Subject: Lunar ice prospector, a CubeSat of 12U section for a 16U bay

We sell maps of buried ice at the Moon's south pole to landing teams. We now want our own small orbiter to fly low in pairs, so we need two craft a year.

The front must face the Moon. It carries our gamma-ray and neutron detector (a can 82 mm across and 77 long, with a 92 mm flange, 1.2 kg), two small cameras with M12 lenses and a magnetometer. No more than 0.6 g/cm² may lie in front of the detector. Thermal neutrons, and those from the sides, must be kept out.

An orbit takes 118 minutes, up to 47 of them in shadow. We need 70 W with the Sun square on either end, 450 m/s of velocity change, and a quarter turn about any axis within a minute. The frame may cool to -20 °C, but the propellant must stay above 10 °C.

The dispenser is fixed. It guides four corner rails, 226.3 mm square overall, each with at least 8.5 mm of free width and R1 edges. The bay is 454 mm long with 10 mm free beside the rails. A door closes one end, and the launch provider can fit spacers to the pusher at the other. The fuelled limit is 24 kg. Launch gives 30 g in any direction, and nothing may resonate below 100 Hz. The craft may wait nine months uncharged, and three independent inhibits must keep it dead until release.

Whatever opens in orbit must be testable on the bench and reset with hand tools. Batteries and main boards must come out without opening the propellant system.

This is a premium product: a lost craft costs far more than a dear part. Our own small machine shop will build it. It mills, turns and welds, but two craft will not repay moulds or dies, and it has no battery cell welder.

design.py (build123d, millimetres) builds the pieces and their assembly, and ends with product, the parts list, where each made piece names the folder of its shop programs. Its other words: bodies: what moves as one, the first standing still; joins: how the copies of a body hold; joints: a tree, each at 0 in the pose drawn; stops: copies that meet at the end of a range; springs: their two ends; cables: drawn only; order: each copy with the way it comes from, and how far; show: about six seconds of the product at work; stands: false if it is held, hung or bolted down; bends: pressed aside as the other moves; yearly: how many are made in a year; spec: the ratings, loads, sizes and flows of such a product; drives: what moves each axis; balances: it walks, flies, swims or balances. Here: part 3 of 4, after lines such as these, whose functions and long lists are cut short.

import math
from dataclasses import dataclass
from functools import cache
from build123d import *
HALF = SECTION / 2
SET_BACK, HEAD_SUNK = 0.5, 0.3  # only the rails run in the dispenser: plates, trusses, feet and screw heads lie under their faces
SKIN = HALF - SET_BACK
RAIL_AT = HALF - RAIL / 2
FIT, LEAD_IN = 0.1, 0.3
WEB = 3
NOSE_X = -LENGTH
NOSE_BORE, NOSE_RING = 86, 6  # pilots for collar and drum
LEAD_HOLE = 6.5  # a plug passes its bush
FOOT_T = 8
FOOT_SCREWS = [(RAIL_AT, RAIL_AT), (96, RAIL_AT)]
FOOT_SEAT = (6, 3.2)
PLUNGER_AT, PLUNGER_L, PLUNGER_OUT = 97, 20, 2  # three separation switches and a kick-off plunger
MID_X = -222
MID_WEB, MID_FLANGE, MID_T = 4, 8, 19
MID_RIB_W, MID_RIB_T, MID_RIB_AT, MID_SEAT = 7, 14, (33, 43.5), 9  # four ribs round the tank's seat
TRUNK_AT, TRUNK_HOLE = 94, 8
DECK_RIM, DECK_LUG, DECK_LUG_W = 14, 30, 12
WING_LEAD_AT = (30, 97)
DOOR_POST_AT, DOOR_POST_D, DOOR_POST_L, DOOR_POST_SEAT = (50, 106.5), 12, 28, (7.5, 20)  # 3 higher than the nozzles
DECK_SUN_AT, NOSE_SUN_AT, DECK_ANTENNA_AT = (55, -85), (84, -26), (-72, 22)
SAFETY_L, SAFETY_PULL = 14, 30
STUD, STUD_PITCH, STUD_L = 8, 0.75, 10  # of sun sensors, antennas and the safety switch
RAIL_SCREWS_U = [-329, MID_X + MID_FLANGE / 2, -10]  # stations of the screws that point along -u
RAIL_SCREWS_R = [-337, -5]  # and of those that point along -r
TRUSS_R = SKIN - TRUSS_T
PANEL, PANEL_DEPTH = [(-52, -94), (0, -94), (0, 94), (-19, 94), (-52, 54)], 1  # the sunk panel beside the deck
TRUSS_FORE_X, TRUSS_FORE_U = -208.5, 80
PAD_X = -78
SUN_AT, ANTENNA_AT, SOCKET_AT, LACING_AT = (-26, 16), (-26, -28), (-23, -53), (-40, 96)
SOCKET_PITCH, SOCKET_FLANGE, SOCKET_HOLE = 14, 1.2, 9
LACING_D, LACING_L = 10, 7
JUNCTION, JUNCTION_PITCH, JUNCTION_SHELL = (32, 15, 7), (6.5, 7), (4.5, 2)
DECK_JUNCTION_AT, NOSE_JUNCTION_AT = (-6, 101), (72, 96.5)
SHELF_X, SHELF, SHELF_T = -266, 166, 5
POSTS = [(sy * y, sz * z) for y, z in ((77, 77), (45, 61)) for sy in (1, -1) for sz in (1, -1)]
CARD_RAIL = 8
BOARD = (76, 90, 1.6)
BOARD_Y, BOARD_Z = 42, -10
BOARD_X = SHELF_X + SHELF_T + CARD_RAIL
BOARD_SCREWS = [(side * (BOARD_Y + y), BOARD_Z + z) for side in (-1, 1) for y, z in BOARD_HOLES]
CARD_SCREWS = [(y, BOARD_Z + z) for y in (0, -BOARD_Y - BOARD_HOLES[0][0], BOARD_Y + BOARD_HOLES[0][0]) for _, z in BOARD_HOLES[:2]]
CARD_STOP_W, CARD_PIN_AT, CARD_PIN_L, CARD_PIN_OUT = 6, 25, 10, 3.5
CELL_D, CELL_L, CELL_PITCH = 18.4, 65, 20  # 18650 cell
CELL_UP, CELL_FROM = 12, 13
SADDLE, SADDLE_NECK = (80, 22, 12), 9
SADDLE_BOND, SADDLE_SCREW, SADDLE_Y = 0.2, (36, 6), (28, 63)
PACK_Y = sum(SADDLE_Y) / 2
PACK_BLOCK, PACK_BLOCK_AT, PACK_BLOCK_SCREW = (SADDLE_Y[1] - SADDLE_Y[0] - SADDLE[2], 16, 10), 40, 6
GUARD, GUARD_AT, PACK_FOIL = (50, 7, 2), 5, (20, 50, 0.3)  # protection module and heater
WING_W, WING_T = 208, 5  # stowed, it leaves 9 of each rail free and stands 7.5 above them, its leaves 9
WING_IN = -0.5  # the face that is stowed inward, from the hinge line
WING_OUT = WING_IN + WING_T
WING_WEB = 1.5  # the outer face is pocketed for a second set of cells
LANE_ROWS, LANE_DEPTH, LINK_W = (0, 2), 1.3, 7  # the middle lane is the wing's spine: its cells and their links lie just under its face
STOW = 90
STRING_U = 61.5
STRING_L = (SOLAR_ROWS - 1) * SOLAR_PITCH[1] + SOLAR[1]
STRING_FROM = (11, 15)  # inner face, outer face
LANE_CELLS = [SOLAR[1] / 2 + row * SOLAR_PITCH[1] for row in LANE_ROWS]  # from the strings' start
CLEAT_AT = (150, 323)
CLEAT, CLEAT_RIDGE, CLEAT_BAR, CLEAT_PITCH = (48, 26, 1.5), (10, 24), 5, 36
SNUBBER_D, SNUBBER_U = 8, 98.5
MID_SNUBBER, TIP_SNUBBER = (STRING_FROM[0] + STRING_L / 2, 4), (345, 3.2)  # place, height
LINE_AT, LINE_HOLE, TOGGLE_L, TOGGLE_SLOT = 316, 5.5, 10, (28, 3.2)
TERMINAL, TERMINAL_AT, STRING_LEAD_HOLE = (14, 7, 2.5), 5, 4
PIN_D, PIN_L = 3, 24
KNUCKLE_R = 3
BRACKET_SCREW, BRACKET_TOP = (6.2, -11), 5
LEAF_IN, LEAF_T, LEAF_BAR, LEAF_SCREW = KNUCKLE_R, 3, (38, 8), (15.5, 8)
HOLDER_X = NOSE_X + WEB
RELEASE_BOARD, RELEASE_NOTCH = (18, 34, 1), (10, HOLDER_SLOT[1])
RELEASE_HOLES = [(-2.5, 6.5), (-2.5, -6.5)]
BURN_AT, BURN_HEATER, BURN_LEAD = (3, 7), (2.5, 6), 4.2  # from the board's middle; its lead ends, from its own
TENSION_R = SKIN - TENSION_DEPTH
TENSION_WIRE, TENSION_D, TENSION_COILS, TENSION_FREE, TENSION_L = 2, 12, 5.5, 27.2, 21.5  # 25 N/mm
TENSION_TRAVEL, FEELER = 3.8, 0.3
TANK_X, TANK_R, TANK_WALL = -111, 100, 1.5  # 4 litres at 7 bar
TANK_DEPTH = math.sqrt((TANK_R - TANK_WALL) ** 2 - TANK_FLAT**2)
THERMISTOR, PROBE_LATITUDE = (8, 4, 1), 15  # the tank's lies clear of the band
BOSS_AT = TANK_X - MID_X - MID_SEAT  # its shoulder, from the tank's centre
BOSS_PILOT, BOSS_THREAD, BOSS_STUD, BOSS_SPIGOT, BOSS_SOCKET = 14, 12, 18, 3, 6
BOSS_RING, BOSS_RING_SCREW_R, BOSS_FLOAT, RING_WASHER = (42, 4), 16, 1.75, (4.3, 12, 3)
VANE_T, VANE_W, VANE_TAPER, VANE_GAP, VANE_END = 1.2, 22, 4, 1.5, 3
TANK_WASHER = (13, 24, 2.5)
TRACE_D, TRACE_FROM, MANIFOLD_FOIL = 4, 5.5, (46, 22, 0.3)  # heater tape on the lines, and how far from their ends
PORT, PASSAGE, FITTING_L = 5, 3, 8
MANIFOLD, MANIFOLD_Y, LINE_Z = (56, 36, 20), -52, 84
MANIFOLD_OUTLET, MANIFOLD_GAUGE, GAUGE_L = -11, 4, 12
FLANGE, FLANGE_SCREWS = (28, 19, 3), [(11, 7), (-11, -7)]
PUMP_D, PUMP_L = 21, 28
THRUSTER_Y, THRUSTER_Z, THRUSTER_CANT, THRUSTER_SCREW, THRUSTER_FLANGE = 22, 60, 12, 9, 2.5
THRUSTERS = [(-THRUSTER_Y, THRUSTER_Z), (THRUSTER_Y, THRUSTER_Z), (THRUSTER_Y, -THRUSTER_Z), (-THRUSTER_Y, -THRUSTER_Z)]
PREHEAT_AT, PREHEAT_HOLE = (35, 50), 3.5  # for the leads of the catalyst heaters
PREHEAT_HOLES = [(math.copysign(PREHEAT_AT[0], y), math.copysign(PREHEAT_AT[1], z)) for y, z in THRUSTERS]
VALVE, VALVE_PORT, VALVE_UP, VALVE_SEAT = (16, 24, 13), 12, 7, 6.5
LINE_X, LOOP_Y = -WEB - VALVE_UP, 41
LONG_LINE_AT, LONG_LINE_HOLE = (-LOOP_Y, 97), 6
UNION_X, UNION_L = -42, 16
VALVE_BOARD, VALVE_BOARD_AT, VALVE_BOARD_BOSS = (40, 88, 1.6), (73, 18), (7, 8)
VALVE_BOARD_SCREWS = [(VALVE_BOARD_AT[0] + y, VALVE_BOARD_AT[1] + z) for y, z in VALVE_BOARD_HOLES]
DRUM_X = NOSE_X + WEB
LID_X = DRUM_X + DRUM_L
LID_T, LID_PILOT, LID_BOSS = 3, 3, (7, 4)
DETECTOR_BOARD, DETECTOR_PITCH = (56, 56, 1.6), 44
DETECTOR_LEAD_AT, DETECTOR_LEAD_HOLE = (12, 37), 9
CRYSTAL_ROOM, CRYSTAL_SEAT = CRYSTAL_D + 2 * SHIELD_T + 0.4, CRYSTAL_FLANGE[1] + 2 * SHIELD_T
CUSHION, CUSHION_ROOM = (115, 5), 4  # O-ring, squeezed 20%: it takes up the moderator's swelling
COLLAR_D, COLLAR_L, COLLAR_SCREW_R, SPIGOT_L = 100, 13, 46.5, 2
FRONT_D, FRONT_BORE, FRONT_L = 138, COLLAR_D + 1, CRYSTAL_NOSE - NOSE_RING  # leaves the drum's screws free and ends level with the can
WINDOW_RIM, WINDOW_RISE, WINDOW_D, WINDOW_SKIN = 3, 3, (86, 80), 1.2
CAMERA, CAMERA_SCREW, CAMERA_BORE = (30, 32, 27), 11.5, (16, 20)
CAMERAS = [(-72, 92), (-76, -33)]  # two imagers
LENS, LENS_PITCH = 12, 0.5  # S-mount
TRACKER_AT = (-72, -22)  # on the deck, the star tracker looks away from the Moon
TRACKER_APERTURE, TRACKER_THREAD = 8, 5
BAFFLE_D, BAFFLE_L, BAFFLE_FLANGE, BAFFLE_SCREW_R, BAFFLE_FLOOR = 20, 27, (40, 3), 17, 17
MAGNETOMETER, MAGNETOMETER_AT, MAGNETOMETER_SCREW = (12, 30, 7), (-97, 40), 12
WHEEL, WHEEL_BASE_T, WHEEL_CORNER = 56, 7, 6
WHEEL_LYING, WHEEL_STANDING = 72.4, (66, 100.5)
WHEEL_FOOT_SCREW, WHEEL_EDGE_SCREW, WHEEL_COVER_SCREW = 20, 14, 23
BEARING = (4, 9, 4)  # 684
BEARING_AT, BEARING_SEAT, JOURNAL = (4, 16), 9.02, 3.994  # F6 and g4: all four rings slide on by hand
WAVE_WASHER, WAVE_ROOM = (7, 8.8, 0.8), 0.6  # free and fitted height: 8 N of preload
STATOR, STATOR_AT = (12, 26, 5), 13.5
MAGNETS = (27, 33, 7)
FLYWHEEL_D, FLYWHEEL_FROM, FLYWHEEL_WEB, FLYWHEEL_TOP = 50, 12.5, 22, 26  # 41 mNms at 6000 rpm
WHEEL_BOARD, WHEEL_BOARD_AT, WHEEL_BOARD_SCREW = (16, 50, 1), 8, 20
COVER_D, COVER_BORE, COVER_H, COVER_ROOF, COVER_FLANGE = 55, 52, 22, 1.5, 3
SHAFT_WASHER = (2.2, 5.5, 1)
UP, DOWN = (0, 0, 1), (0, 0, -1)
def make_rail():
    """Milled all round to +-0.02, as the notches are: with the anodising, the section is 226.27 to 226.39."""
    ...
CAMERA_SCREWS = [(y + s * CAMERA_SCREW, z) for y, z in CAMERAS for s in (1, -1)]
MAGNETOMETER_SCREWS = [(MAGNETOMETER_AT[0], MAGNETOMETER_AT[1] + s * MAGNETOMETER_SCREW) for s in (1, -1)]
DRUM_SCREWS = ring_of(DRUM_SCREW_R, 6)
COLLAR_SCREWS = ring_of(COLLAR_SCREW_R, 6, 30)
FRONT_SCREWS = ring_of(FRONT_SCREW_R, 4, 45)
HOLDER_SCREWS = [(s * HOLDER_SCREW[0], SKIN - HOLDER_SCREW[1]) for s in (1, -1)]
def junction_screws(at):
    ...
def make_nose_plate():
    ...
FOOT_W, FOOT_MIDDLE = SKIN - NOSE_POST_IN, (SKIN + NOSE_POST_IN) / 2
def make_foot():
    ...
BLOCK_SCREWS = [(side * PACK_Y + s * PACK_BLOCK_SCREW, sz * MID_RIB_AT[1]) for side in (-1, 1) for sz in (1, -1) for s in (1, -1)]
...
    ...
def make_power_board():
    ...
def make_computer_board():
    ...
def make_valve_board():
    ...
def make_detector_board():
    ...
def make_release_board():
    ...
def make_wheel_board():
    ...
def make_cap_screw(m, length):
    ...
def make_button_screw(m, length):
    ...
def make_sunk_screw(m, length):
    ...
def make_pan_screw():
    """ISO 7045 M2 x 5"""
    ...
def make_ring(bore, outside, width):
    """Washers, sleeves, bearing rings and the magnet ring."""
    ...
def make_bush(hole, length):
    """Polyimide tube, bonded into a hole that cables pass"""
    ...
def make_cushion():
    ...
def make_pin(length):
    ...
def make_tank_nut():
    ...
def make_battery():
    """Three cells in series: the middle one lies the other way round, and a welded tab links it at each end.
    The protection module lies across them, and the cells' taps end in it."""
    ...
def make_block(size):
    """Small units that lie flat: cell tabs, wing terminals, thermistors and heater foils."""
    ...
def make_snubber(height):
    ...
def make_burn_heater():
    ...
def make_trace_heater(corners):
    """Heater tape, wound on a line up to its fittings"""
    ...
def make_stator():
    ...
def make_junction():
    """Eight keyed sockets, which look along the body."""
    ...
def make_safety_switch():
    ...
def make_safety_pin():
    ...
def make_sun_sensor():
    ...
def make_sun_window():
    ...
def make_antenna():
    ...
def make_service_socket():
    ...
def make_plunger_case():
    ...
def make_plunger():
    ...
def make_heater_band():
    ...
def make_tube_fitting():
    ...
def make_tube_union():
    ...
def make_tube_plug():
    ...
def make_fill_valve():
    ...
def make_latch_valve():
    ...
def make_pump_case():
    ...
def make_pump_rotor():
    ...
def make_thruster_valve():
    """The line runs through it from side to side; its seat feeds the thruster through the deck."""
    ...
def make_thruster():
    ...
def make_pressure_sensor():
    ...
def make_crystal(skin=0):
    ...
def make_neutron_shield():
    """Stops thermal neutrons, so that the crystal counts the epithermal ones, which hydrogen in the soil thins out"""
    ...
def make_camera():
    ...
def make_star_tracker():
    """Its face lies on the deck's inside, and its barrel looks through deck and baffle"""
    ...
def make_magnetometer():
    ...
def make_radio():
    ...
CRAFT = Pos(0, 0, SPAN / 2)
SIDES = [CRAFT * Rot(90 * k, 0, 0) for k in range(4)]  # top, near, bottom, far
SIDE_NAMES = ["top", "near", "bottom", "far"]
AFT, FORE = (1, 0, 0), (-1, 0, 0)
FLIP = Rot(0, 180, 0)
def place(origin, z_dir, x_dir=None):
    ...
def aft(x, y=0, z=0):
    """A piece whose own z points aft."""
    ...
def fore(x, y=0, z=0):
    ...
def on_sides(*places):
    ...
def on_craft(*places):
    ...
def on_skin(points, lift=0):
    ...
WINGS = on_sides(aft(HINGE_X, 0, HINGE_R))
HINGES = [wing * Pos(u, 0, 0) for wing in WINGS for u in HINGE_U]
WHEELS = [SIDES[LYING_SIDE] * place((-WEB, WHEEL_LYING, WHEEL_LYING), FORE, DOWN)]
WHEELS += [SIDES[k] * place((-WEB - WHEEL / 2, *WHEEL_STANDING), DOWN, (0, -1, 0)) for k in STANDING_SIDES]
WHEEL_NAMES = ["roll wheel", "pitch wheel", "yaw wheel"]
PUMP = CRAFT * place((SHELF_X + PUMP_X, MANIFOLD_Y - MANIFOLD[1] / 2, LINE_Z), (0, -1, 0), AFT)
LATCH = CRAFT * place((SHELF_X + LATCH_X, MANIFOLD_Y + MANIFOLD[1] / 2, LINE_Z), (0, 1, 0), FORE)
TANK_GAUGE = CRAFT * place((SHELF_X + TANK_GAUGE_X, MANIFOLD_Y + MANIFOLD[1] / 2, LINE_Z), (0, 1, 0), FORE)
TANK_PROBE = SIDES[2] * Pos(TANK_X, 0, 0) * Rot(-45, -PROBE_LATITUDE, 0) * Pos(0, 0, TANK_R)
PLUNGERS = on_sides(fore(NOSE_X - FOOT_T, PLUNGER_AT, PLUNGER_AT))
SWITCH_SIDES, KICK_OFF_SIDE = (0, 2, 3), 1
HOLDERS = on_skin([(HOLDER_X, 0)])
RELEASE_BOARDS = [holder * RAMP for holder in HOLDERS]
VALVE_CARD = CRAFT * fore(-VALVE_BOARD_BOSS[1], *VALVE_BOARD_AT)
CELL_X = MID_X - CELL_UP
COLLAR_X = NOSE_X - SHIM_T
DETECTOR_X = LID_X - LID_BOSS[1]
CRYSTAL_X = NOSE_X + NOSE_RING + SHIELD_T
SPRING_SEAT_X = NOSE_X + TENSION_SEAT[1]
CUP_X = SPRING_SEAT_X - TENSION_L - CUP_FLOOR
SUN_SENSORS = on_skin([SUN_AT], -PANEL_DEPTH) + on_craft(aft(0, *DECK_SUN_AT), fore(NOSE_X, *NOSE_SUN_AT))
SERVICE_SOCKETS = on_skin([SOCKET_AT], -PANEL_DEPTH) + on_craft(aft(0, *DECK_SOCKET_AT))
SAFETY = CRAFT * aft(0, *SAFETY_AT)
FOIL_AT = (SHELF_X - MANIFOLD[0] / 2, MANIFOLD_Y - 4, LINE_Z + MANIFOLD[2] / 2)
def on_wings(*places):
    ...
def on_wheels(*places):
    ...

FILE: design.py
def on_both_faces(u, along, floor):
    """A cell or string on a wing's inner face and in its outer pocket."""
    return [Pos(u, STRING_FROM[0] + along, WING_IN) * FLIP, Pos(u, STRING_FROM[1] + along, floor)]


PLACES = {
    "Rail": on_sides(aft(NOSE_X, RAIL_AT, RAIL_AT)),
    "Rail screw": on_sides(*[place((x, HALF - HEAD_SUNK, RAIL_AT), (0, 1, 0)) for x in RAIL_SCREWS_U], *[Pos(x, RAIL_AT, HALF - HEAD_SUNK) for x in RAIL_SCREWS_R]),
    "Foot": on_sides(aft(NOSE_X, FOOT_MIDDLE, FOOT_MIDDLE)),
    "Foot screw": on_sides(*[fore(NOSE_X - FOOT_T + FOOT_SEAT[1], u, r) for u, r in FOOT_SCREWS]),
    "Door post": on_sides(aft(0, *DOOR_POST_AT)),
    "Door post screw": on_sides(aft(DOOR_POST_L - DOOR_POST_SEAT[1], *DOOR_POST_AT)),
    "Truss": on_skin([(0, 0)]),
    "Gold screw": on_sides(Pos(TRUSS_FORE_X, 0, SKIN), *[Pos(x, u, SKIN - PANEL_DEPTH) for x, u in LUG_SCREWS]),
    "Truss screw": on_skin(TRUSS_SCREWS),
    "Tank pad": on_sides(Pos(PAD_X, 0, TRUSS_R) * FLIP),
    "Pad screw": on_skin([(PAD_X, 0)]),
    "Sun sensor": SUN_SENSORS,
    "Sun sensor window": [sensor * Pos(0, 0, 1) for sensor in SUN_SENSORS],
    "Patch antenna": on_skin([ANTENNA_AT], -PANEL_DEPTH) + on_craft(aft(0, *DECK_ANTENNA_AT)),
    "Service socket": SERVICE_SOCKETS,
    "Socket screw": [socket * Pos(0, s * SOCKET_PITCH / 2, SOCKET_FLANGE) for socket in SERVICE_SOCKETS for s in (1, -1)],
    "Lacing post": on_sides(Pos(*LACING_AT, TRUSS_R) * FLIP),
    "Lacing screw": on_skin([LACING_AT]),
    "Junction": on_sides(fore(-DECK_RIM, *DECK_JUNCTION_AT)) + on_sides(aft(NOSE_X + WEB, *NOSE_JUNCTION_AT)),
    "Deck junction screw": on_sides(*[fore(-DECK_RIM - JUNCTION[2], u, r) for u, r in junction_screws(DECK_JUNCTION_AT)]),
    "Junction screw": on_sides(*[aft(NOSE_X + WEB + JUNCTION[2], u, r) for u, r in junction_screws(NOSE_JUNCTION_AT)]),

    "Post": on_craft(*[aft(SHELF_X + SHELF_T, y, z) for y, z in POSTS]),
    "Post screw": on_craft(*[aft(MID_X + MID_WEB, y, z) for y, z in POSTS], *[fore(SHELF_X, y, z) for y, z in POSTS]),
    "Card rail": on_craft(*[aft(BOARD_X - CARD_RAIL / 2, y, BOARD_Z) for y, _ in BOARD_SCREWS[::2]]),
    "Card pin": on_craft(*[place((BOARD_X - CARD_RAIL / 2, side * (BOARD_Y - BOARD[0] / 2 - CARD_PIN_OUT), BOARD_Z + s * CARD_PIN_AT), (0, side, 0)) for side in (-1, 1) for s in (1, -1)]),
    "Card screw": on_craft(*[fore(SHELF_X, y, z) for y, z in CARD_SCREWS]),
    "Board screw": on_craft(*[aft(BOARD_X + BOARD[2], y, z) for y, z in BOARD_SCREWS]),
    "Valve board screw": on_craft(*[fore(-VALVE_BOARD_BOSS[1] - VALVE_BOARD[2], y, z) for y, z in VALVE_BOARD_SCREWS]),
    "Pack block": on_craft(*[place((MID_X, side * PACK_Y, sz * PACK_BLOCK_AT), FORE, (0, -sz, 0)) for side in (-1, 1) for sz in (1, -1)]),
    "Block screw": on_craft(*[fore(MID_X - PACK_BLOCK[2], y, z) for y, z in BLOCK_SCREWS]),
    "Cell saddle": on_craft(*[place((CELL_X, side * y, 0), (0, way, 0), UP) for side in (-1, 1) for y, way in zip(SADDLE_Y, (-1, 1))]),
    "Saddle screw": on_craft(*[place((CELL_X + SADDLE_SCREW[1], side * (SADDLE_Y[1] + SADDLE[2] / 2), sz * SADDLE_SCREW[0]), (0, side, 0)) for side in (-1, 1) for sz in (1, -1)]),
    "Battery": on_craft(*[place((CELL_X, side * CELL_FROM, 0), (0, side, 0), (0, 0, side)) for side in (-1, 1)]),
    "Battery thermistor": on_craft(*[place((CELL_X, side * PACK_Y, side * (CELL_PITCH + CELL_D / 2)), (0, 0, side), (0, 1, 0)) for side in (-1, 1)]),
    "Battery heater": on_craft(*[fore(CELL_X - CELL_D / 2, side * PACK_Y) for side in (-1, 1)]),
    "Ring washer": on_craft(*[aft(0, y, z) for y, z in RING_SCREWS]),
    "Ring screw": on_craft(*[aft(RING_WASHER[2], y, z) for y, z in RING_SCREWS]),
    "Tank half": on_craft(aft(TANK_X - TANK_DEPTH), fore(TANK_X + TANK_DEPTH)),
    "Tank boss": on_craft(fore(TANK_X - BOSS_AT), aft(TANK_X + BOSS_AT)),
    "Boss bush": on_craft(aft(MID_X), fore(MID_X + MID_SEAT)),
    "Vane": [side * Rot(45, 0, 0) * place((TANK_X, -VANE_T / 2, 0), (0, 1, 0), UP) for side in SIDES],
    "Tube fitting": on_craft(aft(SHELF_X, MANIFOLD_Y, LINE_Z), fore(MANIFOLD_END, OUTLET_Y, LINE_Z)),
    "Manifold screw": on_craft(*[aft(SHELF_X + SHELF_T, y, z) for y, z in SHELF_SCREWS]),
    "Flange screw": [unit * Pos(x, y, FLANGE[2]) for unit in (PUMP, LATCH) for x, y in FLANGE_SCREWS],
    "Cross line": on_craft(Pos(LINE_X, 0, THRUSTER_Z), Pos(LINE_X, 0, -THRUSTER_Z)),
    "Thruster valve": on_craft(*[fore(-WEB, y, z) for y, z in THRUSTERS]),
    "Thruster": on_craft(*[place((0, y, z), AFT, (0, -y, 0)) for y, z in THRUSTERS]),
    "Thruster screw": on_craft(*[aft(THRUSTER_FLANGE, y, z) for y, z in THRUSTER_SCREWS]),
    "Drum screw": on_craft(*[fore(NOSE_X, y, z) for y, z in DRUM_SCREWS], *[aft(LID_X + LID_T, y, z) for y, z in DRUM_SCREWS]),
    "Moderator screw": on_craft(*[fore(NOSE_X - FRONT_L, y, z) for y, z in FRONT_SCREWS]),
    "Window screw": on_craft(*[fore(COLLAR_X - COLLAR_L - WINDOW_RIM, y, z) for y, z in COLLAR_SCREWS]),
    "Detector screw": on_craft(*[fore(DETECTOR_X - DETECTOR_BOARD[2], y, z) for y, z in DETECTOR_SCREWS]),
    "Camera housing": on_craft(*[fore(NOSE_X, y, z) for y, z in CAMERAS]),
    "Camera screw": on_craft(*[aft(NOSE_X + WEB, y, z) for y, z in CAMERA_SCREWS]),
    "Baffle screw": on_craft(*[aft(BAFFLE_FLANGE[1], y, z) for y, z in TRACKER_SCREWS]),
    "Magnetometer screw": on_craft(*[fore(NOSE_X - WEB, y, z) for y, z in MAGNETOMETER_SCREWS]),
    "Release holder": HOLDERS,
    "Holder screw": on_sides(*[fore(NOSE_X, u, r) for u, r in HOLDER_SCREWS]),
    "Release board": RELEASE_BOARDS,
    "Burn heater": [b * Pos(x, 0, RELEASE_BOARD[2]) for b in RELEASE_BOARDS for x in BURN_AT],
    "Release screw": [b * Pos(x, y, RELEASE_BOARD[2]) for b in RELEASE_BOARDS for x, y in RELEASE_HOLES],
    "Line anchor": on_sides(place((HOLDER_X, 0, TENSION_R), AFT, UP)),
    "Tension spring": on_sides(fore(SPRING_SEAT_X, 0, TENSION_R)),
    "Spring cup": on_sides(aft(CUP_X, 0, TENSION_R)),
    "Tension screw": on_sides(fore(CUP_X, 0, TENSION_R)),
    "Wheel base": WHEELS,
    "Wheel cover": on_wheels(Pos(0, 0, WHEEL_BASE_T)),
    "Cover screw": on_wheels(*[Pos(x, y, WHEEL_BASE_T + COVER_FLANGE) for x, y in COVER_SCREWS]),
    "Wheel board": on_wheels(Pos(0, 0, WHEEL_BOARD_AT)),
    "Wheel board screw": on_wheels(*[Pos(x, y, WHEEL_BOARD_AT + WHEEL_BOARD[2]) for x, y in WHEEL_BOARD_SCREWS]),
    "Stator": on_wheels(Pos(0, 0, STATOR_AT)),
    "Magnet ring": on_wheels(Pos(0, 0, FLYWHEEL_FROM)),
    "Flywheel": WHEELS,
    "Wheel shaft": WHEELS,
    "Bearing outer ring": on_wheels(*[Pos(0, 0, z) for z in BEARING_AT]),
    "Bearing inner ring": on_wheels(*[Pos(0, 0, z) for z in BEARING_AT]),
    "Bearing spacer": on_wheels(Pos(0, 0, BEARING_AT[0] + BEARING[2] + WAVE_ROOM)),
    "Wave washer": on_wheels(Pos(0, 0, BEARING_AT[0] + BEARING[2])),
    "Shaft sleeve": on_wheels(Pos(0, 0, BEARING_AT[0] + BEARING[2])),
    "Shaft washer": on_wheels(Pos(0, 0, BEARING_AT[0]) * FLIP),
    "Shaft screw": on_wheels(Pos(0, 0, BEARING_AT[0] - SHAFT_WASHER[2]) * FLIP),
    "Deck screw": on_craft(*[aft(0, y, z) for y, z in DECK_SCREWS]),
    "Trunk bush": on_sides(aft(MID_X, TRUNK_AT, TRUNK_AT)),
    "Deck bush": on_sides(aft(-WEB, *WING_LEAD_AT)),
    "Nose bush": on_craft(*[aft(NOSE_X, y, z) for y, z in (*CAMERAS, MAGNETOMETER_AT)]),
    "Preheat bush": on_craft(*[aft(-WEB, y, z) for y, z in PREHEAT_HOLES]),
    "Lid bush": on_craft(aft(LID_X, *DETECTOR_LEAD_AT)),
    "Wing bush": on_wings(*[Pos(x, y, WING_IN) for x, y in STRING_LEAD_HOLES]),
    "Wing plate": WINGS,
    "Cell string": on_wings(*[p for s in (1, -1) for p in on_both_faces(s * STRING_U, STRING_L / 2, WING_IN + WING_WEB)]),
    "Solar cell": on_wings(*[p for along in LANE_CELLS for p in on_both_faces(0, along, WING_OUT - LANE_DEPTH)]),
    "Wing terminal": on_wings(Pos(WING_LEAD_AT[0], TERMINAL_AT, LEAF_IN)),
    "Cleat": on_wings(*[Pos(0, y, WING_IN) * FLIP for y in CLEAT_AT]),
    "Cleat screw": on_wings(*[Pos(x, y, WING_IN - CLEAT[2]) * FLIP for x, y in CLEAT_SCREWS]),
    **{name: on_wings(*[Pos(s * SNUBBER_U, y, WING_IN) * FLIP for s in (1, -1)]) for name, (y, _) in (("Mid snubber", MID_SNUBBER), ("Tip snubber", TIP_SNUBBER))},
    "Line toggle": on_wings(place((-TOGGLE_L / 2, LINE_AT, WING_OUT - PIN_D / 2), (1, 0, 0))),
    "Hinge bracket": HINGES,
    "Hinge leaf": HINGES,
    "Hinge spring": HINGES,
    "Hinge pin": [hinge * place((-PIN_L / 2, 0, 0), (1, 0, 0)) for hinge in HINGES],
    "Bracket screw": [hinge * Pos(s * BRACKET_SCREW[0], BRACKET_SCREW[1], KNUCKLE_R) for hinge in HINGES for s in (1, -1)],
    "Leaf screw": on_wings(*[Pos(x, y, WING_IN) * FLIP for x, y in LEAF_SCREWS]),
}


def copies(name, piece):
    return [p * piece for p in PLACES[name]]


if __name__ == "__main__":
    plunger_case, plunger, camera, fitting = make_plunger_case(), make_plunger(), make_camera(), make_tube_fitting()
    assembly = Compound(children=[
        CRAFT * aft(MID_X) * make_bulkhead(),  # Bulkhead-1
        CRAFT * aft(NOSE_X) * make_nose_plate(),  # Nose plate-1
        CRAFT * aft(0) * make_deck(),  # Deck-1
        *copies("Rail", make_rail()),  # Rail
        *copies("Rail screw", make_sunk_screw(3, 16)),  # Rail screw
        *copies("Foot", make_foot()),  # Foot
        *copies("Foot screw", make_cap_screw(3, 10)),  # Foot screw
        *[PLUNGERS[k] * plunger_case for k in SWITCH_SIDES],  # Separation switch
        *[PLUNGERS[k] * plunger for k in SWITCH_SIDES],  # Switch plunger
        PLUNGERS[KICK_OFF_SIDE] * plunger_case,  # Kick-off case-1
        PLUNGERS[KICK_OFF_SIDE] * plunger,  # Kick-off plunger-1
        SAFETY * make_safety_switch(),  # Safety switch-1
        SAFETY * Pos(0, 0, WEB) * make_safety_pin(),  # Safety pin-1
        *copies("Door post", make_door_post()),  # Door post
        *copies("Door post screw", make_cap_screw(4, 16)),  # Door post screw
        *copies("Truss", make_truss()),  # Truss
        *copies("Gold screw", make_sunk_screw(4, 10)),  # Gold screw
        *copies("Truss screw", make_sunk_screw(3, 10)),  # Truss screw
        *copies("Tank pad", make_tank_pad()),  # Tank pad
        *copies("Pad screw", make_sunk_screw(4, 12)),  # Pad screw
        *copies("Sun sensor", make_sun_sensor()),  # Sun sensor
        *copies("Sun sensor window", make_sun_window()),  # Sun sensor window
        *copies("Patch antenna", make_antenna()),  # Patch antenna
        *copies("Service socket", make_service_socket()),  # Service socket
        *copies("Socket screw", make_pan_screw()),  # Socket screw
        *copies("Junction", make_junction()),  # Junction
        *copies("Junction screw", make_cap_screw(2.5, 10)),  # Junction screw
        *copies("Deck junction screw", make_cap_screw(2.5, 12)),  # Deck junction screw
        *copies("Lacing post", make_ring(3, LACING_D, LACING_L)),  # Lacing post
        *copies("Lacing screw", make_sunk_screw(3, 10)),  # Lacing screw
        CRAFT * aft(SHELF_X) * make_shelf(),  # Shelf-1
        *copies("Post", make_post()),  # Post
        *copies("Post screw", make_button_screw(3, 10)),  # Post screw
        *copies("Card rail", make_card_rail()),  # Card rail
        *copies("Card pin", make_pin(CARD_PIN_L)),  # Card pin
        CRAFT * aft(BOARD_X - CARD_RAIL / 2, 0, BOARD_Z) * make_card_stop(),  # Card stop-1
        *copies("Card screw", make_button_screw(2.5, 8)),  # Card screw
        CRAFT * aft(BOARD_X, -BOARD_Y, BOARD_Z) * make_power_board(),  # Power board-1
        CRAFT * aft(BOARD_X, BOARD_Y, BOARD_Z) * make_computer_board(),  # Computer board-1
        *copies("Board screw", make_button_screw(2.5, 6)),  # Board screw
        VALVE_CARD * make_valve_board(),  # Valve board-1
        *copies("Valve board screw", make_button_screw(2.5, 6)),  # Valve board screw
        *copies("Cell saddle", make_cell_saddle()),  # Cell saddle
        *copies("Saddle screw", make_cap_screw(3, 45)),  # Saddle screw
        *copies("Pack block", make_pack_block()),  # Pack block
        *copies("Block screw", make_button_screw(3, 16)),  # Block screw
        *copies("Battery", make_battery()),  # Battery
        *copies("Battery thermistor", make_block(THERMISTOR)),  # Battery thermistor
        *copies("Battery heater", make_block(PACK_FOIL)),  # Battery heater
        *copies("Tank half", make_tank_half()),  # Tank half
        *copies("Tank boss", make_tank_boss()),  # Tank boss
        *copies("Boss bush", make_boss_bush()),  # Boss bush
        *copies("Vane", make_vane()),  # Vane
        CRAFT * aft(TANK_X - VANE_T / 2) * make_tie_ring(),  # Tie ring-1
        CRAFT * aft(TANK_X - BOSS_AT - BOSS_END - BOSS_SOCKET) * make_pickup_tube(),  # Pickup tube-1
        CRAFT * fore(-WEB) * make_boss_ring(),  # Boss ring-1
        *copies("Ring washer", make_ring(*RING_WASHER)),  # Ring washer
        *copies("Ring screw", make_button_screw(4, 10)),  # Ring screw
        CRAFT * aft(TANK_X) * make_heater_band(),  # Heater band-1
        TANK_PROBE * make_block(THERMISTOR),  # Tank thermistor-1
        CRAFT * fore(MID_X) * make_ring(*TANK_WASHER),  # Tank washer-1
        CRAFT * fore(MID_X - TANK_WASHER[2]) * make_tank_nut(),  # Tank nut-1
        CRAFT * aft(TANK_X + BOSS_AT + BOSS_STUD) * make_fill_valve(),  # Fill valve-1
        CRAFT * fore(OUTLET_X) * fitting,  # Filter-1
        CRAFT * make_feed_line(),  # Feed line-1
        CRAFT * Pos(SHELF_X, MANIFOLD_Y, LINE_Z) * make_manifold(),  # Manifold-1
        *copies("Manifold screw", make_cap_screw(3, 10)),  # Manifold screw
        *copies("Tube fitting", fitting),  # Tube fitting
        LATCH * make_latch_valve(),  # Latch valve-1
        PUMP * make_pump_case(),  # Pump case-1
        PUMP * make_pump_rotor(),  # Pump rotor-1
        *copies("Flange screw", make_cap_screw(2, 6)),  # Flange screw
        CRAFT * make_long_line(),  # Long line-1
        CRAFT * aft(MID_X, *LONG_LINE_AT) * make_ring(TRACE_D + 2 * FIT, LONG_LINE_HOLE - FIT, MID_WEB),  # Line bush-1
        CRAFT * aft(UNION_X, *LONG_LINE_AT) * make_tube_union(),  # Tube union-1
        CRAFT * make_elbow_line(),  # Elbow line-1
        *copies("Cross line", make_cross_line()),  # Cross line
        CRAFT * Pos(LINE_X, 0, 0) * make_loop_line(),  # Loop line-1
        CRAFT * make_trace_heater(FEED_LINE),  # Feed heater-1
        CRAFT * make_trace_heater(LONG_LINE),  # Long heater-1
        CRAFT * make_trace_heater(ELBOW_LINE),  # Elbow heater-1
        CRAFT * Pos(LINE_X, 0, 0) * make_trace_heater(LOOP_LINE),  # Loop heater-1
        CRAFT * Pos(*FOIL_AT) * make_block(MANIFOLD_FOIL),  # Manifold heater-1
        *copies("Thruster valve", make_thruster_valve()),  # Thruster valve
        CRAFT * place((LINE_X, -THRUSTER_Y - VALVE_PORT, -THRUSTER_Z), (0, -1, 0)) * make_tube_plug(),  # Tube plug-1
        CRAFT * fore(MANIFOLD_END, MANIFOLD_Y + MANIFOLD_GAUGE, LINE_Z) * make_pressure_sensor(),  # Pressure sensor-1
        TANK_GAUGE * make_pressure_sensor(),  # Tank pressure sensor-1
        *copies("Thruster", make_thruster()),  # Thruster
        *copies("Thruster screw", make_cap_screw(2.5, 10)),  # Thruster screw
        CRAFT * aft(DRUM_X) * make_drum(),  # Drum-1
        CRAFT * aft(LID_X) * make_drum_lid(),  # Drum lid-1
        *copies("Drum screw", make_sunk_screw(3, 10)),  # Drum screw
        CRAFT * aft(CRYSTAL_X) * make_crystal(),  # Crystal-1
        CRAFT * aft(CRYSTAL_X) * make_neutron_shield(),  # Neutron shield-1
        CRAFT * aft(NOSE_X + NOSE_RING + CRYSTAL_SEAT) * make_moderator(),  # Moderator-1
        CRAFT * aft(LID_X - LID_PILOT - CUSHION_ROOM / 2) * make_cushion(),  # Cushion-1
        CRAFT * fore(DETECTOR_X) * make_detector_board(),  # Detector board-1
        *copies("Detector screw", make_button_screw(2.5, 6)),  # Detector screw
        CRAFT * fore(NOSE_X) * make_shim(),  # Shim-1
        CRAFT * fore(COLLAR_X) * make_collar(),  # Collar-1
        CRAFT * fore(COLLAR_X - COLLAR_L) * make_window(),  # Window-1
        *copies("Window screw", make_button_screw(2.5, 20)),  # Window screw
        CRAFT * aft(NOSE_X - FRONT_L) * make_front_moderator(),  # Front moderator-1
        *copies("Moderator screw", make_button_screw(2.5, 20)),  # Moderator screw
        *copies("Camera housing", make_camera_housing()),  # Camera housing
        *[CRAFT * fore(NOSE_X - CAMERA_BORE[1], y, z) * camera for y, z in CAMERAS],  # Imager
        CRAFT * aft(-WEB, *TRACKER_AT) * make_star_tracker(),  # Star tracker-1
        CRAFT * aft(0, *TRACKER_AT) * make_baffle(),  # Baffle-1
        *copies("Baffle screw", make_cap_screw(2.5, 10)),  # Baffle screw
        *copies("Camera screw", make_sunk_screw(3, 8)),  # Camera screw
        CRAFT * fore(NOSE_X, *MAGNETOMETER_AT) * make_magnetometer(),  # Magnetometer-1
        *copies("Magnetometer screw", make_cap_screw(2, 6)),  # Magnetometer screw
        *copies("Release holder", make_release_holder()),  # Release holder
        *copies("Holder screw", make_button_screw(2.5, 8)),  # Holder screw
        *copies("Release board", make_release_board()),  # Release board
        *copies("Burn heater", make_burn_heater()),  # Burn heater
        *copies("Release screw", make_pan_screw()),  # Release screw
        *copies("Line anchor", make_line_anchor()),  # Line anchor
        *copies("Tension spring", make_tension_spring()),  # Tension spring
        *copies("Spring cup", make_spring_cup()),  # Spring cup
        *copies("Tension screw", make_button_screw(4, 20)),  # Tension screw
        *copies("Wheel base", make_wheel_base()),  # Wheel base
        *copies("Wheel cover", make_wheel_cover()),  # Wheel cover
        *copies("Cover screw", make_cap_screw(2.5, 8)),  # Cover screw
        *copies("Wheel board", make_wheel_board()),  # Wheel board
        *copies("Wheel board screw", make_pan_screw()),  # Wheel board screw
        *copies("Stator", make_stator()),  # Stator
        *copies("Magnet ring", make_ring(MAGNETS[0], MAGNETS[1] - 0.05, MAGNETS[2])),  # Magnet ring
        *copies("Flywheel", make_flywheel()),  # Flywheel
        *copies("Wheel shaft", make_wheel_shaft()),  # Wheel shaft
        *copies("Bearing outer ring", make_ring(5.9, BEARING[1], BEARING[2])),  # Bearing outer ring
        *copies("Bearing inner ring", make_ring(BEARING[0], 5.6, BEARING[2])),  # Bearing inner ring
        *copies("Bearing spacer", make_bearing_spacer()),  # Bearing spacer
        *copies("Wave washer", make_ring(*WAVE_WASHER)),  # Wave washer
        *copies("Shaft sleeve", make_shaft_sleeve()),  # Shaft sleeve
        *copies("Shaft washer", make_ring(*SHAFT_WASHER)),  # Shaft washer
        *copies("Shaft screw", make_cap_screw(2, 5)),  # Shaft screw
        SIDES[RADIO_SIDE] * place((-WEB, WHEEL_LYING, WHEEL_LYING), FORE, DOWN) * make_radio(),  # Radio-1
        *copies("Deck screw", make_button_screw(3, 8)),  # Deck screw
        *copies("Trunk bush", make_bush(TRUNK_HOLE, MID_WEB)),  # Trunk bush
        *copies("Deck bush", make_bush(LEAD_HOLE, WEB)),  # Deck bush
        *copies("Nose bush", make_bush(LEAD_HOLE, WEB)),  # Nose bush
        *copies("Preheat bush", make_bush(PREHEAT_HOLE, WEB)),  # Preheat bush
        *copies("Lid bush", make_bush(DETECTOR_LEAD_HOLE, LID_T)),  # Lid bush
        *copies("Wing bush", make_bush(STRING_LEAD_HOLE, WING_T)),  # Wing bush
        *copies("Wing plate", make_wing_plate()),  # Wing plate
        *copies("Cell string", make_cell_string()),  # Cell string
        *copies("Solar cell", make_solar_cell()),  # Solar cell
        *copies("Wing terminal", make_block(TERMINAL)),  # Wing terminal
        *copies("Cleat", make_cleat()),  # Cleat
        *copies("Cleat screw", make_button_screw(2.5, 6)),  # Cleat screw
        *copies("Mid snubber", make_snubber(MID_SNUBBER[1])),  # Mid snubber
        *copies("Tip snubber", make_snubber(TIP_SNUBBER[1])),  # Tip snubber
        *copies("Line toggle", make_pin(TOGGLE_L)),  # Line toggle
        *copies("Hinge bracket", make_hinge_bracket()),  # Hinge bracket
        *copies("Hinge leaf", make_hinge_leaf()),  # Hinge leaf
        *copies("Hinge spring", make_hinge_spring()),  # Hinge spring
        *copies("Hinge pin", make_pin(PIN_L)),  # Hinge pin
        *copies("Bracket screw", make_button_screw(2.5, 6)),  # Bracket screw
        *copies("Leaf screw", make_button_screw(2.5, 6)),  # Leaf screw
    ])


# ================================================================ product
ALUMINIUM, TITANIUM = "aluminium 6061-T6", "titanium grade 2"


def made(name, material, finish):
    return {name: {"folder": name.lower().replace(" ", "_"), "material": material, "finish": finish}}


def unit(name, material, finish, grams, *threads):
    return {"bought": name, "material": material, "finish": finish, "grams": grams, **({"threads": list(threads)} if threads else {})}


def thread(male, d, pitch, z0, z1, x=0, y=0):
    return {"male": male, "d": d, "pitch": pitch, "from": [x, y, z0], "to": [x, y, z1]}


def stainless(name, finish="stainless steel"):
    return {"bought": name, "material": "stainless steel 316", "finish": finish}

PLUNGER_THREAD = thread(True, 6, 1, 0, -PLUNGER_L)
PORT_THREAD = thread(True, PORT, 0.8, 0, -5)
LENS_THREAD = thread(True, LENS, LENS_PITCH, 0, 7)
STUD_THREAD = thread(True, STUD, STUD_PITCH, 0, -6)
SWITCH = "separation switch M6, spring plunger, 2 mm travel, 8 N, 30 V 1 A"
SAFETY_SWITCH = "remove-before-flight switch M8 x 0.75 with its pin, ball detent 10 N, 30 V 1 A"
CUT_OUT = "with thermostat and thermal fuse"
KICK_OFF = "spring plunger M6, 2 mm travel, 8 N"
# Against shut thruster valves the line stands at the tank's 7 bar plus the bypass's 20, or 22 at full flow. Liquid that warms
# behind the shut latch valve goes back to the tank at 3 more. That is 30 bar at most, on parts for 40.
GEAR_PUMP = "micro gear pump with brushless motor and driver, 12 V 5 W, 40 bar, bypass valve that opens 20 bar over the inlet, EPDM face seals"
WHEEL_MOTOR = "frameless outer-rotor brushless motor 33 x 7, four poles, 12 V 0.6 A, 7 mNm"
SUN_SENSOR = "coarse sun sensor M8 x 0.75, 5 V"
PIECES = {
    **{k: v for name in ("Bulkhead", "Nose plate", "Deck", "Rail", "Foot", "Truss", "Post", "Wing plate", "Collar", "Camera housing", "Wheel base") for k, v in made(name, ALUMINIUM, "aluminium").items()},
    **{k: v for name in ("Shelf", "Card rail", "Card stop", "Door post") for k, v in made(name, ALUMINIUM, "grey anodised").items()},
    **{k: v for name in ("Cell saddle", "Wheel cover", "Baffle") for k, v in made(name, ALUMINIUM, "black anodised").items()},
    **made("Cleat", ALUMINIUM, "dark grey anodised"),
    **{k: v for name in ("Drum", "Drum lid") for k, v in made(name, ALUMINIUM, "copper").items()},
    **made("Window", ALUMINIUM, "gold"),
    **made("Shim", "brass C260", "gold"),
    **made("Moderator", "HDPE", "white plastic"),
    **made("Front moderator", "HDPE", "white plastic"),
    **made("Tank pad", "acetal (POM)", "black plastic"),
    **{k: v for name in ("Pack block", "Boss bush") for k, v in made(name, "phenolic laminate", "black plastic").items()},
    **made("Tension spring", "stainless steel 304", "stainless steel"),
    **{k: v for name in ("Hinge bracket", "Hinge leaf", "Release holder", "Spring cup", "Boss ring") for k, v in made(name, "phosphor bronze", "bronze").items()},
    "Hinge spring": {**made("Hinge spring", "stainless spring steel 301", "stainless steel")["Hinge spring"], "flexible": True},
    **made("Tank half", TITANIUM, "polished titanium"),
    **{k: v for name in ("Tank boss", "Pickup tube", "Vane", "Tie ring", "Manifold") for k, v in made(name, TITANIUM, "titanium").items()},
    **{k: v for name in ("Feed line", "Long line", "Elbow line", "Cross line", "Loop line") for k, v in made(name, "stainless steel 316", "stainless steel").items()},
    **made("Flywheel", "brass C360", "brass"),
    **{k: v for name in ("Wheel shaft", "Bearing spacer", "Shaft sleeve", "Line anchor") for k, v in made(name, "stainless steel 303", "stainless steel").items()},
    **{k: v for name in ("Power board", "Computer board", "Valve board", "Detector board", "Release board", "Wheel board") for k, v in made(name, "FR4", "black plastic").items()},
    "Rail screw": stainless("ISO10642 M3x16"),
    "Foot screw": stainless("ISO4762 M3x10"),
    "Gold screw": stainless("ISO10642 M4x10", "gold"),
    "Truss screw": stainless("ISO10642 M3x10"),
    "Pad screw": stainless("ISO10642 M4x12", "gold"),
    "Socket screw": stainless("ISO7045 M2x5", "gold"),
    "Lacing screw": stainless("ISO10642 M3x10", "gold"),
    "Junction screw": stainless("ISO4762 M2.5x10"),
    "Deck junction screw": stainless("ISO4762 M2.5x12"),
    "Door post screw": stainless("ISO4762 M4x16"),
    "Post screw": stainless("ISO7380 M3x10"),
    "Board screw": stainless("ISO7380 M2.5x6"),
    "Card screw": stainless("ISO7380 M2.5x8"),
    "Card pin": stainless("ISO2338 3x10"),
    "Valve board screw": stainless("ISO7380 M2.5x6"),
    "Saddle screw": stainless("ISO4762 M3x45"),
    "Block screw": stainless("ISO7380 M3x16"),
    "Ring washer": stainless("thick washer 4.3 x 12 x 3"),
    "Ring screw": stainless("ISO7380 M4x10"),
    "Baffle screw": stainless("ISO4762 M2.5x10"),
    "Tank washer": stainless("ISO7089 M12"),
    "Tank nut": stainless("ISO4035 M12x1"),
    "Manifold screw": stainless("ISO4762 M3x10"),
    "Flange screw": stainless("ISO4762 M2x6"),
    "Thruster screw": stainless("ISO4762 M2.5x10"),
    "Drum screw": stainless("ISO10642 M3x10"),
    "Detector screw": stainless("ISO7380 M2.5x6"),
    "Window screw": stainless("ISO7380 M2.5x20", "gold"),
    "Moderator screw": stainless("ISO7380 M2.5x20"),
    "Camera screw": stainless("ISO10642 M3x8"),
    "Magnetometer screw": stainless("ISO4762 M2x6"),
    "Holder screw": stainless("ISO7380 M2.5x8"),
    "Release screw": stainless("ISO7045 M2x5"),
    "Cover screw": stainless("ISO4762 M2.5x8"),
    "Wheel board screw": stainless("ISO7045 M2x5"),
    "Shaft washer": stainless("thick washer 2.2 x 5.5 x 1"),
    "Shaft screw": stainless("ISO4762 M2x5"),
    "Deck screw": stainless("ISO7380 M3x8"),
    "Cleat screw": stainless("ISO7380 M2.5x6"),
    "Line toggle": stainless("ISO2338 3x10"),
    "Tension screw": stainless("ISO7380 M4x20"),
    "Hinge pin": stainless("ISO2338 3x24"),
    "Bracket screw": stainless("ISO7380 M2.5x6"),
    "Leaf screw": stainless("ISO7380 M2.5x6"),
    "Bearing outer ring": {"bought": "BEARING 684"},  # 440C, class P5, shielded, with PFPE vacuum grease
    "Bearing inner ring": {"bought": "BEARING 684"},
    "Wave washer": {**unit("wave spring washer 7 x 8.8 for a 684 bearing, 8 N", "stainless spring steel 301", "stainless steel", 0.02), "flexible": True},
    "Burn heater": unit("ceramic rod heater 2.5 x 6, glazed, 12 V 3.6 W", "alumina", "white plastic", 0.12),
    **{name: unit(f"rubber bumper {SNUBBER_D} x {height:g}, 90 Shore A", "rubber FKM", "grey rubber", 0.4) for name, (_, height) in (("Mid snubber", MID_SNUBBER), ("Tip snubber", TIP_SNUBBER))},
    "Cushion": {"bought": "ORING 115x5", "material": "silicone", "finish": "#8a3020 rubber"},
    "Battery": unit("lithium-ion battery 3S1P of 18650 cells, 11.1 V 3.2 Ah, with welded tabs and a protection and balancing module, 2.7 to 4.2 V a cell, 5 A", "steel", "dark grey plastic", 145),
    **{f"{where} thermistor": unit("NTC thermistor 10k, surface type", "polyimide", "black plastic", 0.1) for where in ("Battery", "Tank")},
    "Battery heater": {**unit(f"polyimide foil heater 20 x 50, 12 V 4 W, {CUT_OUT}", "polyimide", "black plastic", 0.6), "flexible": True},
    "Manifold heater": {**unit(f"aluminised foil heater 22 x 46, 12 V 3 W, {CUT_OUT}, and a thermistor", "polyimide", "aluminium", 0.6), "flexible": True},
    **{f"{line} heater": {**unit(f"aluminised heater tape for 3 mm tube, 12 V {watts:g} W, {CUT_OUT}", "polyimide", "aluminium", 2 * watts), "flexible": True}
       for line, watts in (("Feed", 0.6), ("Long", 1.2), ("Elbow", 0.3), ("Loop", 0.6))},
    "Safety switch": unit(SAFETY_SWITCH, "stainless steel", "stainless steel", 5, STUD_THREAD),
    "Safety pin": unit(SAFETY_SWITCH, "aluminium", "red paint", 3),
    "Separation switch": unit(SWITCH, "stainless steel", "stainless steel", 3, PLUNGER_THREAD),
    "Switch plunger": unit(SWITCH, "stainless steel", "stainless steel", 0.4),
    "Kick-off case": unit(KICK_OFF, "stainless steel", "stainless steel", 3, PLUNGER_THREAD),
    "Kick-off plunger": unit(KICK_OFF, "stainless steel", "stainless steel", 0.4),
    "Sun sensor": unit(SUN_SENSOR, "aluminium", "gold", 4, STUD_THREAD),
    "Sun sensor window": unit(SUN_SENSOR, "glass", "white plastic", 0.2),
    "Patch antenna": unit("X-band patch antenna 20, M8 x 0.75 stud", "RF laminate", "gold", 4, STUD_THREAD),
    "Service socket": unit("nano-D panel socket, 9 ways, 1 A", "aluminium", "gold", 2),
    "Junction": unit("harness junction with eight keyed nano-circular sockets, 3 A", "PEEK", "grey plastic", 6),
    "Lacing post": unit("round spacer 10 x 7, tapped M3", "aluminium", "aluminium", 1.3, thread(False, 3, 0.5, 0, LACING_L)),
    "Heater band": {**unit(f"polyimide foil heater 8 x 630, 12 V 10 W, {CUT_OUT}", "polyimide", "gold", 3), "flexible": True},
    "Fill valve": unit("fill and drain valve M5 with cap and EPDM seal, 40 bar", "titanium", "titanium", 3, PORT_THREAD),
    "Filter": unit("filter fitting 10 micron, M5 to 3 mm tube, ferrule and EPDM seal", "stainless steel 316", "stainless steel", 4, PORT_THREAD),
    "Tube fitting": unit("compression fitting M5 to 3 mm tube, ferrule and EPDM seal", "stainless steel 316", "stainless steel", 4, PORT_THREAD),
    "Tube union": unit("compression union for 3 mm tube, two ferrules, 40 bar", "stainless steel 316", "stainless steel", 5),
    "Tube plug": unit("blanking plug for a 3 mm ferrule port, 40 bar", "stainless steel 316", "stainless steel", 1),
    "Line bush": unit("polyimide sleeve 4.2 x 5.9 x 4", "polyimide", "#7a4a10 plastic", 0.05),
    "Latch valve": unit("latching isolation valve 12 V 4 W, 40 bar, with back-pressure relief at 3 bar, EPDM face seals", "stainless steel 316", "dark grey paint", 28),
    "Pump case": unit(GEAR_PUMP, "stainless steel 316", "stainless steel", 55),
    "Pump rotor": unit(GEAR_PUMP, "stainless steel 316", "stainless steel", 10),
    "Thruster valve": unit(f"solenoid thruster valve 12 V 2 W, closed at rest, 40 bar, ferrule ports, EPDM face seal, terminals for the thruster's leads, 1 W body heater {CUT_OUT}", "stainless steel 316", "stainless steel", 32, *[thread(False, 2.5, 0.45, 0, 6, 0, s * THRUSTER_SCREW) for s in (1, -1)]),
    "Thruster": unit("ADN monopropellant thruster 100 mN, 220 s, canted 12 deg, catalyst preheat 12 V 4 W, type K thermocouple", "refractory metal", "bronze", 16),
    "Pressure sensor": unit("pressure transducer 40 bar, 5 V, M5 with EPDM seal", "stainless steel 316", "stainless steel", 7, PORT_THREAD),
    "Tank pressure sensor": unit("pressure transducer 16 bar, 5 V, M5 with EPDM seal", "stainless steel 316", "stainless steel", 7, PORT_THREAD),
    "Crystal": unit("CLYC scintillator 76 x 70 in flanged can, with 16 SiPMs of 6 mm in four groups, each on its own pair, 28 V", "scintillator crystal", "aluminium", 1180),
    "Neutron shield": {**unit("gadolinium foil 0.2", "gadolinium", "grey paint", 52), "flexible": True},
    "Star tracker": unit("star tracker 30 x 30 x 38 with its own processor, 5 V 0.7 W, RS-485", "aluminium and glass", "black plastic", 42, *[thread(False, 2.5, 0.45, 0, -TRACKER_THREAD, round(x, 3), round(y, 3)) for x, y in BAFFLE_SCREWS]),
    "Imager": unit("multispectral camera 5 V 0.8 W, M12 x 0.5 lens", "aluminium and glass", "black plastic", 12, LENS_THREAD),
    "Magnetometer": unit("three-axis magnetometer 5 V 0.1 W", "aluminium", "aluminium", 6),
    "Radio": unit("X-band transponder 12 V 10 W, five antenna ports", "aluminium", "dark grey paint", 180, *[thread(False, 3, 0.5, 0, 7, s * WHEEL_FOOT_SCREW) for s in (1, -1)]),
    "Stator": unit(WHEEL_MOTOR, "copper on silicon steel", "copper", 18),
    "Magnet ring": unit(WHEEL_MOTOR, "samarium cobalt and steel", "nickel", 15),
    "Cell string": unit("string of 8 triple-junction solar cells with cover glass, 19 V 0.5 A", "gallium arsenide and glass", "#0b1030 plastic", 28),
    "Solar cell": unit("triple-junction solar cell with cover glass, 2.4 V 0.5 A", "gallium arsenide and glass", "#0b1030 plastic", 3.5),
    **{f"{where} bush": unit(f"polyimide cable bush for a {hole:g} mm hole", "polyimide", "#7a4a10 plastic", 0.05) for where, hole in (
        ("Trunk", TRUNK_HOLE), ("Deck", LEAD_HOLE), ("Nose", LEAD_HOLE), ("Preheat", PREHEAT_HOLE), ("Lid", DETECTOR_LEAD_HOLE), ("Wing", STRING_LEAD_HOLE))},
    "Wing terminal": unit("string terminal with four blocking diodes, 60 V 2 A", "ceramic", "grey plastic", 0.8),
}


def all_of(name, *numbers):
    """Copies by their numbers, or all of them."""
    return [f"{name}-{n}" for n in numbers or range(1, len(PLACES[name]) + 1)]


def share(name, k, parts=4):
    """The copies that belong to the k-th of the four sides, three wheels or twelve hinges."""
    each = len(PLACES[name]) // parts
    return all_of(name, *range(k * each + 1, (k + 1) * each + 1))


def spot(frame, *point):
    return [round(v, 3) for v in (frame * Pos(*point)).position]


def way(frame, *direction):
    return [round(b - a, 3) for a, b in zip(spot(frame, 0, 0, 0), spot(frame, *direction))]


WING_BODIES = [f"{name} wing" for name in SIDE_NAMES]
TENSIONERS = [f"{name} tensioner" for name in SIDE_NAMES]
PLUNGER_COPIES = [(f"Separation switch-{n}", f"Switch plunger-{n}") for n in (1, 2, 3)]
PLUNGER_COPIES.insert(KICK_OFF_SIDE, ("Kick-off case-1", "Kick-off plunger-1"))
TRACED_LINES = ("Feed", "Long", "Elbow", "Loop")
ON_WING = ("Wing plate", "Cell string", "Solar cell", "Wing terminal", "Wing bush", "Cleat", "Cleat screw", "Mid snubber", "Tip snubber", "Line toggle", "Hinge leaf", "Leaf screw")
ON_ROTOR = ("Flywheel", "Magnet ring", "Wheel shaft", "Bearing inner ring", "Shaft sleeve", "Shaft washer", "Shaft screw")
BODIES = {
    "frame": ["Bulkhead-1"],
    **{body: [c for name in ON_WING for c in share(name, k)] for k, body in enumerate(WING_BODIES)},
    **{body: [c for name in ON_ROTOR for c in share(name, k, 3)] for k, body in enumerate(WHEEL_NAMES)},
    "pump": ["Pump rotor-1"],
    "safety pin": ["Safety pin-1"],
    **{body: [c for name in ("Line anchor", "Tension screw", "Spring cup") for c in share(name, k)] for k, body in enumerate(TENSIONERS)},
    **{f"{name} plunger": [moving] for name, (_, moving) in zip(SIDE_NAMES, PLUNGER_COPIES)},
}
JOINTS = [
    *[{"name": body, "type": "hinge", "on": "frame", "moves": body, "at": spot(wing, 0, 0, 0), "axis": way(wing, 1, 0, 0), "range": [-STOW, 0]} for body, wing in zip(WING_BODIES, WINGS)],
    *[{"name": body, "type": "hinge", "on": "frame", "moves": body, "at": spot(wheel, 0, 0, STATOR_AT), "axis": way(wheel, *UP)} for body, wheel in zip(WHEEL_NAMES, WHEELS)],
    {"name": "pump", "type": "hinge", "on": "frame", "moves": "pump", "at": spot(PUMP, 0, 0, PUMP_L / 2), "axis": way(PUMP, *UP)},
    *[{"name": f"{name} plunger", "type": "slide", "on": "frame", "moves": f"{name} plunger", "at": spot(p, 0, 0, 0), "axis": list(AFT), "range": [0, PLUNGER_OUT]} for name, p in zip(SIDE_NAMES, PLUNGERS)],
    *[{"name": body, "type": "slide", "on": "frame", "moves": body, "at": spot(side, HOLDER_X, 0, TENSION_R), "axis": list(AFT), "range": [0, TENSION_TRAVEL]} for body, side in zip(TENSIONERS, SIDES)],
    {"name": "safety pin", "type": "slide", "on": "frame", "moves": "safety pin", "at": spot(SAFETY, 0, 0, 0), "axis": list(AFT), "range": [0, SAFETY_PULL], "comes_out": True, "holds_by": ["Safety switch-1", "Safety pin-1"]},
]
STOPS = [
    *[{"joint": body, "at": 0, "between": [share("Hinge leaf", k)[1], share("Hinge bracket", k)[1]]} for k, body in enumerate(WING_BODIES)],
    *[{"joint": body, "at": -STOW, "between": [share("Cleat", k)[1], f"Release holder-{k + 1}"]} for k, body in enumerate(WING_BODIES)],
    *[{"joint": body, "at": at, "between": [f"{name}-{k + 1}", "Nose plate-1"]} for k, body in enumerate(TENSIONERS) for at, name in ((0, "Line anchor"), (TENSION_TRAVEL, "Spring cup"))],
]
SPRINGS = [{"copy": f"Hinge spring-{n + 1}", "from": ["frame", spot(hinge, *DECK_LEG[1])], "to": [WING_BODIES[n // 3], spot(hinge, *LEAF_LEG[1])]} for n, hinge in enumerate(HINGES)]
SPRINGS += [{"copy": f"Tension spring-{k + 1}", "from": ["frame", spot(seat, 0, 0, 0)], "to": [TENSIONERS[k], spot(seat, 0, 0, TENSION_L)]} for k, seat in enumerate(PLACES["Tension spring"])]
BUMPERS = [[snubber, seat] for k in range(4) for name, seat in (("Mid snubber", f"Truss-{k + 1}"), ("Tip snubber", "Nose plate-1")) for snubber in share(name, k)]
DRIVES = [
    *[{"joint": body, "by": [f"Stator-{k + 1}", f"Magnet ring-{k + 1}"], "rated": 0.007, "peak": 0.012, "speed": 36000} for k, body in enumerate(WHEEL_NAMES)],
    {"joint": "pump", "by": ["Pump case-1", "Pump rotor-1"], "rated": 0.005, "peak": 0.01, "speed": 36000},
]
JOINS = [  # every screw is also set with thread locker, which is listed only where friction would not do
    ["Tank half-1", "Tank half-2", "weld"],  # electron-beam butt weld
    *[[f"Tank boss-{n}", f"Tank half-{n}", "weld"] for n in (1, 2)],  # TIG fillets under argon
    *[[vane, brace, "weld"] for vane in all_of("Vane") for brace in ("Pickup tube-1", "Tie ring-1")],  # at both ends and in the middle
    ["Pickup tube-1", "Tank boss-1", "weld"],  # its other end slides in the aft boss
    *[[f"{line} heater-1", f"{line} line-1", "glue"] for line in TRACED_LINES],
    ["Manifold heater-1", "Manifold-1", "glue"],
    ["Neutron shield-1", "Crystal-1", "glue"],
    ["Heater band-1", "Tank half-1", "glue"],
    ["Heater band-1", "Tank half-2", "glue"],
    ["Tank thermistor-1", "Tank half-1", "glue"],
    ["Tank nut-1", "Tank boss-1", "glue"],  # thread locker
    *[[line, port, "crimp"] for line, ports in {  # ferrules, which nuts draw tight and which can be undone
        "Feed line-1": ("Filter-1", "Tube fitting-1"), "Long line-1": ("Tube fitting-2", "Tube union-1"), "Elbow line-1": ("Tube union-1", "Thruster valve-1"),
        "Cross line-1": all_of("Thruster valve", 1, 2), "Loop line-1": all_of("Thruster valve", 2, 3), "Cross line-2": all_of("Thruster valve", 3, 4),
        "Tube plug-1": ["Thruster valve-4"]}.items() for port in ports],
    ["Line bush-1", "Bulkhead-1", "glue"],
    *[[pin, f"Card rail-{2 * k + 2}", "press"] for k in (0, 1) for pin in share("Card pin", k, 2)],
    *[[f"Battery-{k + 1}", f"Cell saddle-{2 * k + n}", "glue"] for k in (0, 1) for n in (1, 2)],
    *[[f"Battery {name}-{n}", f"Battery-{n}", "glue"] for name in ("thermistor", "heater") for n in (1, 2)],
    *[[case, foot, "glue"] for (case, _), foot in zip(PLUNGER_COPIES, all_of("Foot"))],  # thread locker: they are set to height
    *[[c, f"Wing plate-{k + 1}", "glue"] for k in range(4) for name in ("Cell string", "Solar cell", "Wing terminal", "Wing bush") for c in share(name, k)],  # silicone, on polyimide film
    *[[c, f"Wing plate-{k + 1}", "glue"] for k in range(4) for name in ("Mid snubber", "Tip snubber", "Line toggle") for c in share(name, k)],  # the toggle is potted once the line is on it
    *[[bush, wall, "glue"] for name, wall in (("Trunk bush", "Bulkhead-1"), ("Deck bush", "Deck-1"), ("Preheat bush", "Deck-1"), ("Nose bush", "Nose plate-1"), ("Lid bush", "Drum lid-1")) for bush in all_of(name)],
    *[[pin, bracket, "press"] for pin, bracket in zip(all_of("Hinge pin"), all_of("Hinge bracket"))],
    *[[f"Stator-{n}", f"Wheel base-{n}", "glue"] for n in (1, 2, 3)],
    *[[f"Magnet ring-{n}", f"Flywheel-{n}", "glue"] for n in (1, 2, 3)],
    *[[f"Shaft screw-{n}", f"Wheel shaft-{n}", "glue"] for n in (1, 2, 3)],  # thread locker: the wheels turn both ways
    *[[f"Wheel shaft-{n}", f"Flywheel-{n}", "press"] for n in (1, 2, 3)],
    *[[ring, f"Wheel base-{n}", "glue"] for n in (1, 2, 3) for ring in (f"Bearing spacer-{n}", f"Bearing outer ring-{2 * n}")],  # the upper bearing locates, the lower floats
    *[[f"Tension screw-{n}", f"{name}-{n}", "glue"] for n in (1, 2, 3, 4) for name in ("Line anchor", "Spring cup")],  # once set: thread locker, and epoxy on its head
    *[[heater, f"Release board-{k + 1}", "glue"] for k in range(4) for heater in share("Burn heater", k)],  # ceramic cement; their leads are soldered to the pads
]


# ---------------------------------------------------------------- order of assembly
def put(names, direction=None, travel=30):
    names = [names] if isinstance(names, str) else names
    return {"put": names, **({"from": list(direction), "travel": travel} if direction else {})}


def drive_in(names, travel=30):
    """Screws and other parts that come along their own axis: one step for each direction."""
    steps = {}
    for copy in names:
        name, _, number = copy.rpartition("-")
        steps.setdefault(tuple(way(PLACES[name][int(number) - 1], *UP)), []).append(copy)
    return [put(some, direction, travel) for direction, some in steps.items()]


def group(name, *steps):
    return {"group": name, "steps": list(steps)}


def wheel_steps(k):
    up, down, n = way(WHEELS[k], *UP), way(WHEELS[k], *DOWN), k + 1
    bearings = [list(pair) for pair in zip(share("Bearing outer ring", k, 3), share("Bearing inner ring", k, 3))]
    return [
        group(f"rotor {n}", put(f"Flywheel-{n}"), put(f"Wheel shaft-{n}", down), put(f"Magnet ring-{n}", down)),
        group(f"wheel {n}", put(f"Wheel base-{n}"), put(f"Bearing spacer-{n}", up), put(bearings[1], up), put(f"Wheel board-{n}", up), *drive_in(share("Wheel board screw", k, 3)),
              put(f"Stator-{n}", up), put(f"@rotor {n}", up), put([f"Shaft sleeve-{n}", f"Wave washer-{n}"], down), put(bearings[0], down), put(f"Shaft washer-{n}", down),
              put(f"Shaft screw-{n}", down), put(f"Wheel cover-{n}", up), *drive_in(share("Cover screw", k, 3))),
    ]


def skin_steps(n, out):
    """The n-th antenna, service socket and sun sensor, on a truss or the deck."""
    return [put([f"Patch antenna-{n}", f"Service socket-{n}"], out), put([f"Sun sensor-{n}", f"Sun sensor window-{n}"], out), put(all_of("Socket screw", 2 * n - 1, 2 * n), out)]


def truss_steps(k):
    out, inward, n = way(SIDES[k], *UP), way(SIDES[k], *DOWN), k + 1
    return [
        group(f"truss {n}", put(f"Truss-{n}"), put([f"Tank pad-{n}", f"Lacing post-{n}"], inward), put([f"Pad screw-{n}", f"Lacing screw-{n}"], out), *skin_steps(n, out)),
        put(f"@truss {n}", out, 40), put(share("Gold screw", k) + share("Truss screw", k), out),
    ]


def wing_steps(k):
    hinges, n = range(3 * k + 1, 3 * k + 4), k + 1
    across = way(SIDES[k], 0, 1, 0)
    fittings = [c for name in ("Cell string", "Solar cell", "Wing terminal", "Wing bush", "Cleat", "Mid snubber", "Tip snubber") for c in share(name, k)]
    return [
        *[group(f"hinge {h}", put(f"Hinge bracket-{h}"), put(f"Hinge leaf-{h}", AFT), put(f"Hinge spring-{h}", FORE), put(f"Hinge pin-{h}", across)) for h in hinges],
        group(f"wing {n}", put(f"Wing plate-{n}"), *drive_in(fittings), put(f"Line toggle-{n}", AFT), *[put(f"@hinge {h}", AFT) for h in hinges], *drive_in(share("Cleat screw", k) + share("Leaf screw", k))),
        put(f"@wing {n}", AFT), *drive_in(share("Bracket screw", k)),
    ]


def wound_on(core, tape):
    return group(core.rpartition("-")[0].lower(), put(core), {"put": [tape], "in_place": "wound"})


PLUS_Y, MINUS_Y = (0, 1, 0), (0, -1, 0)
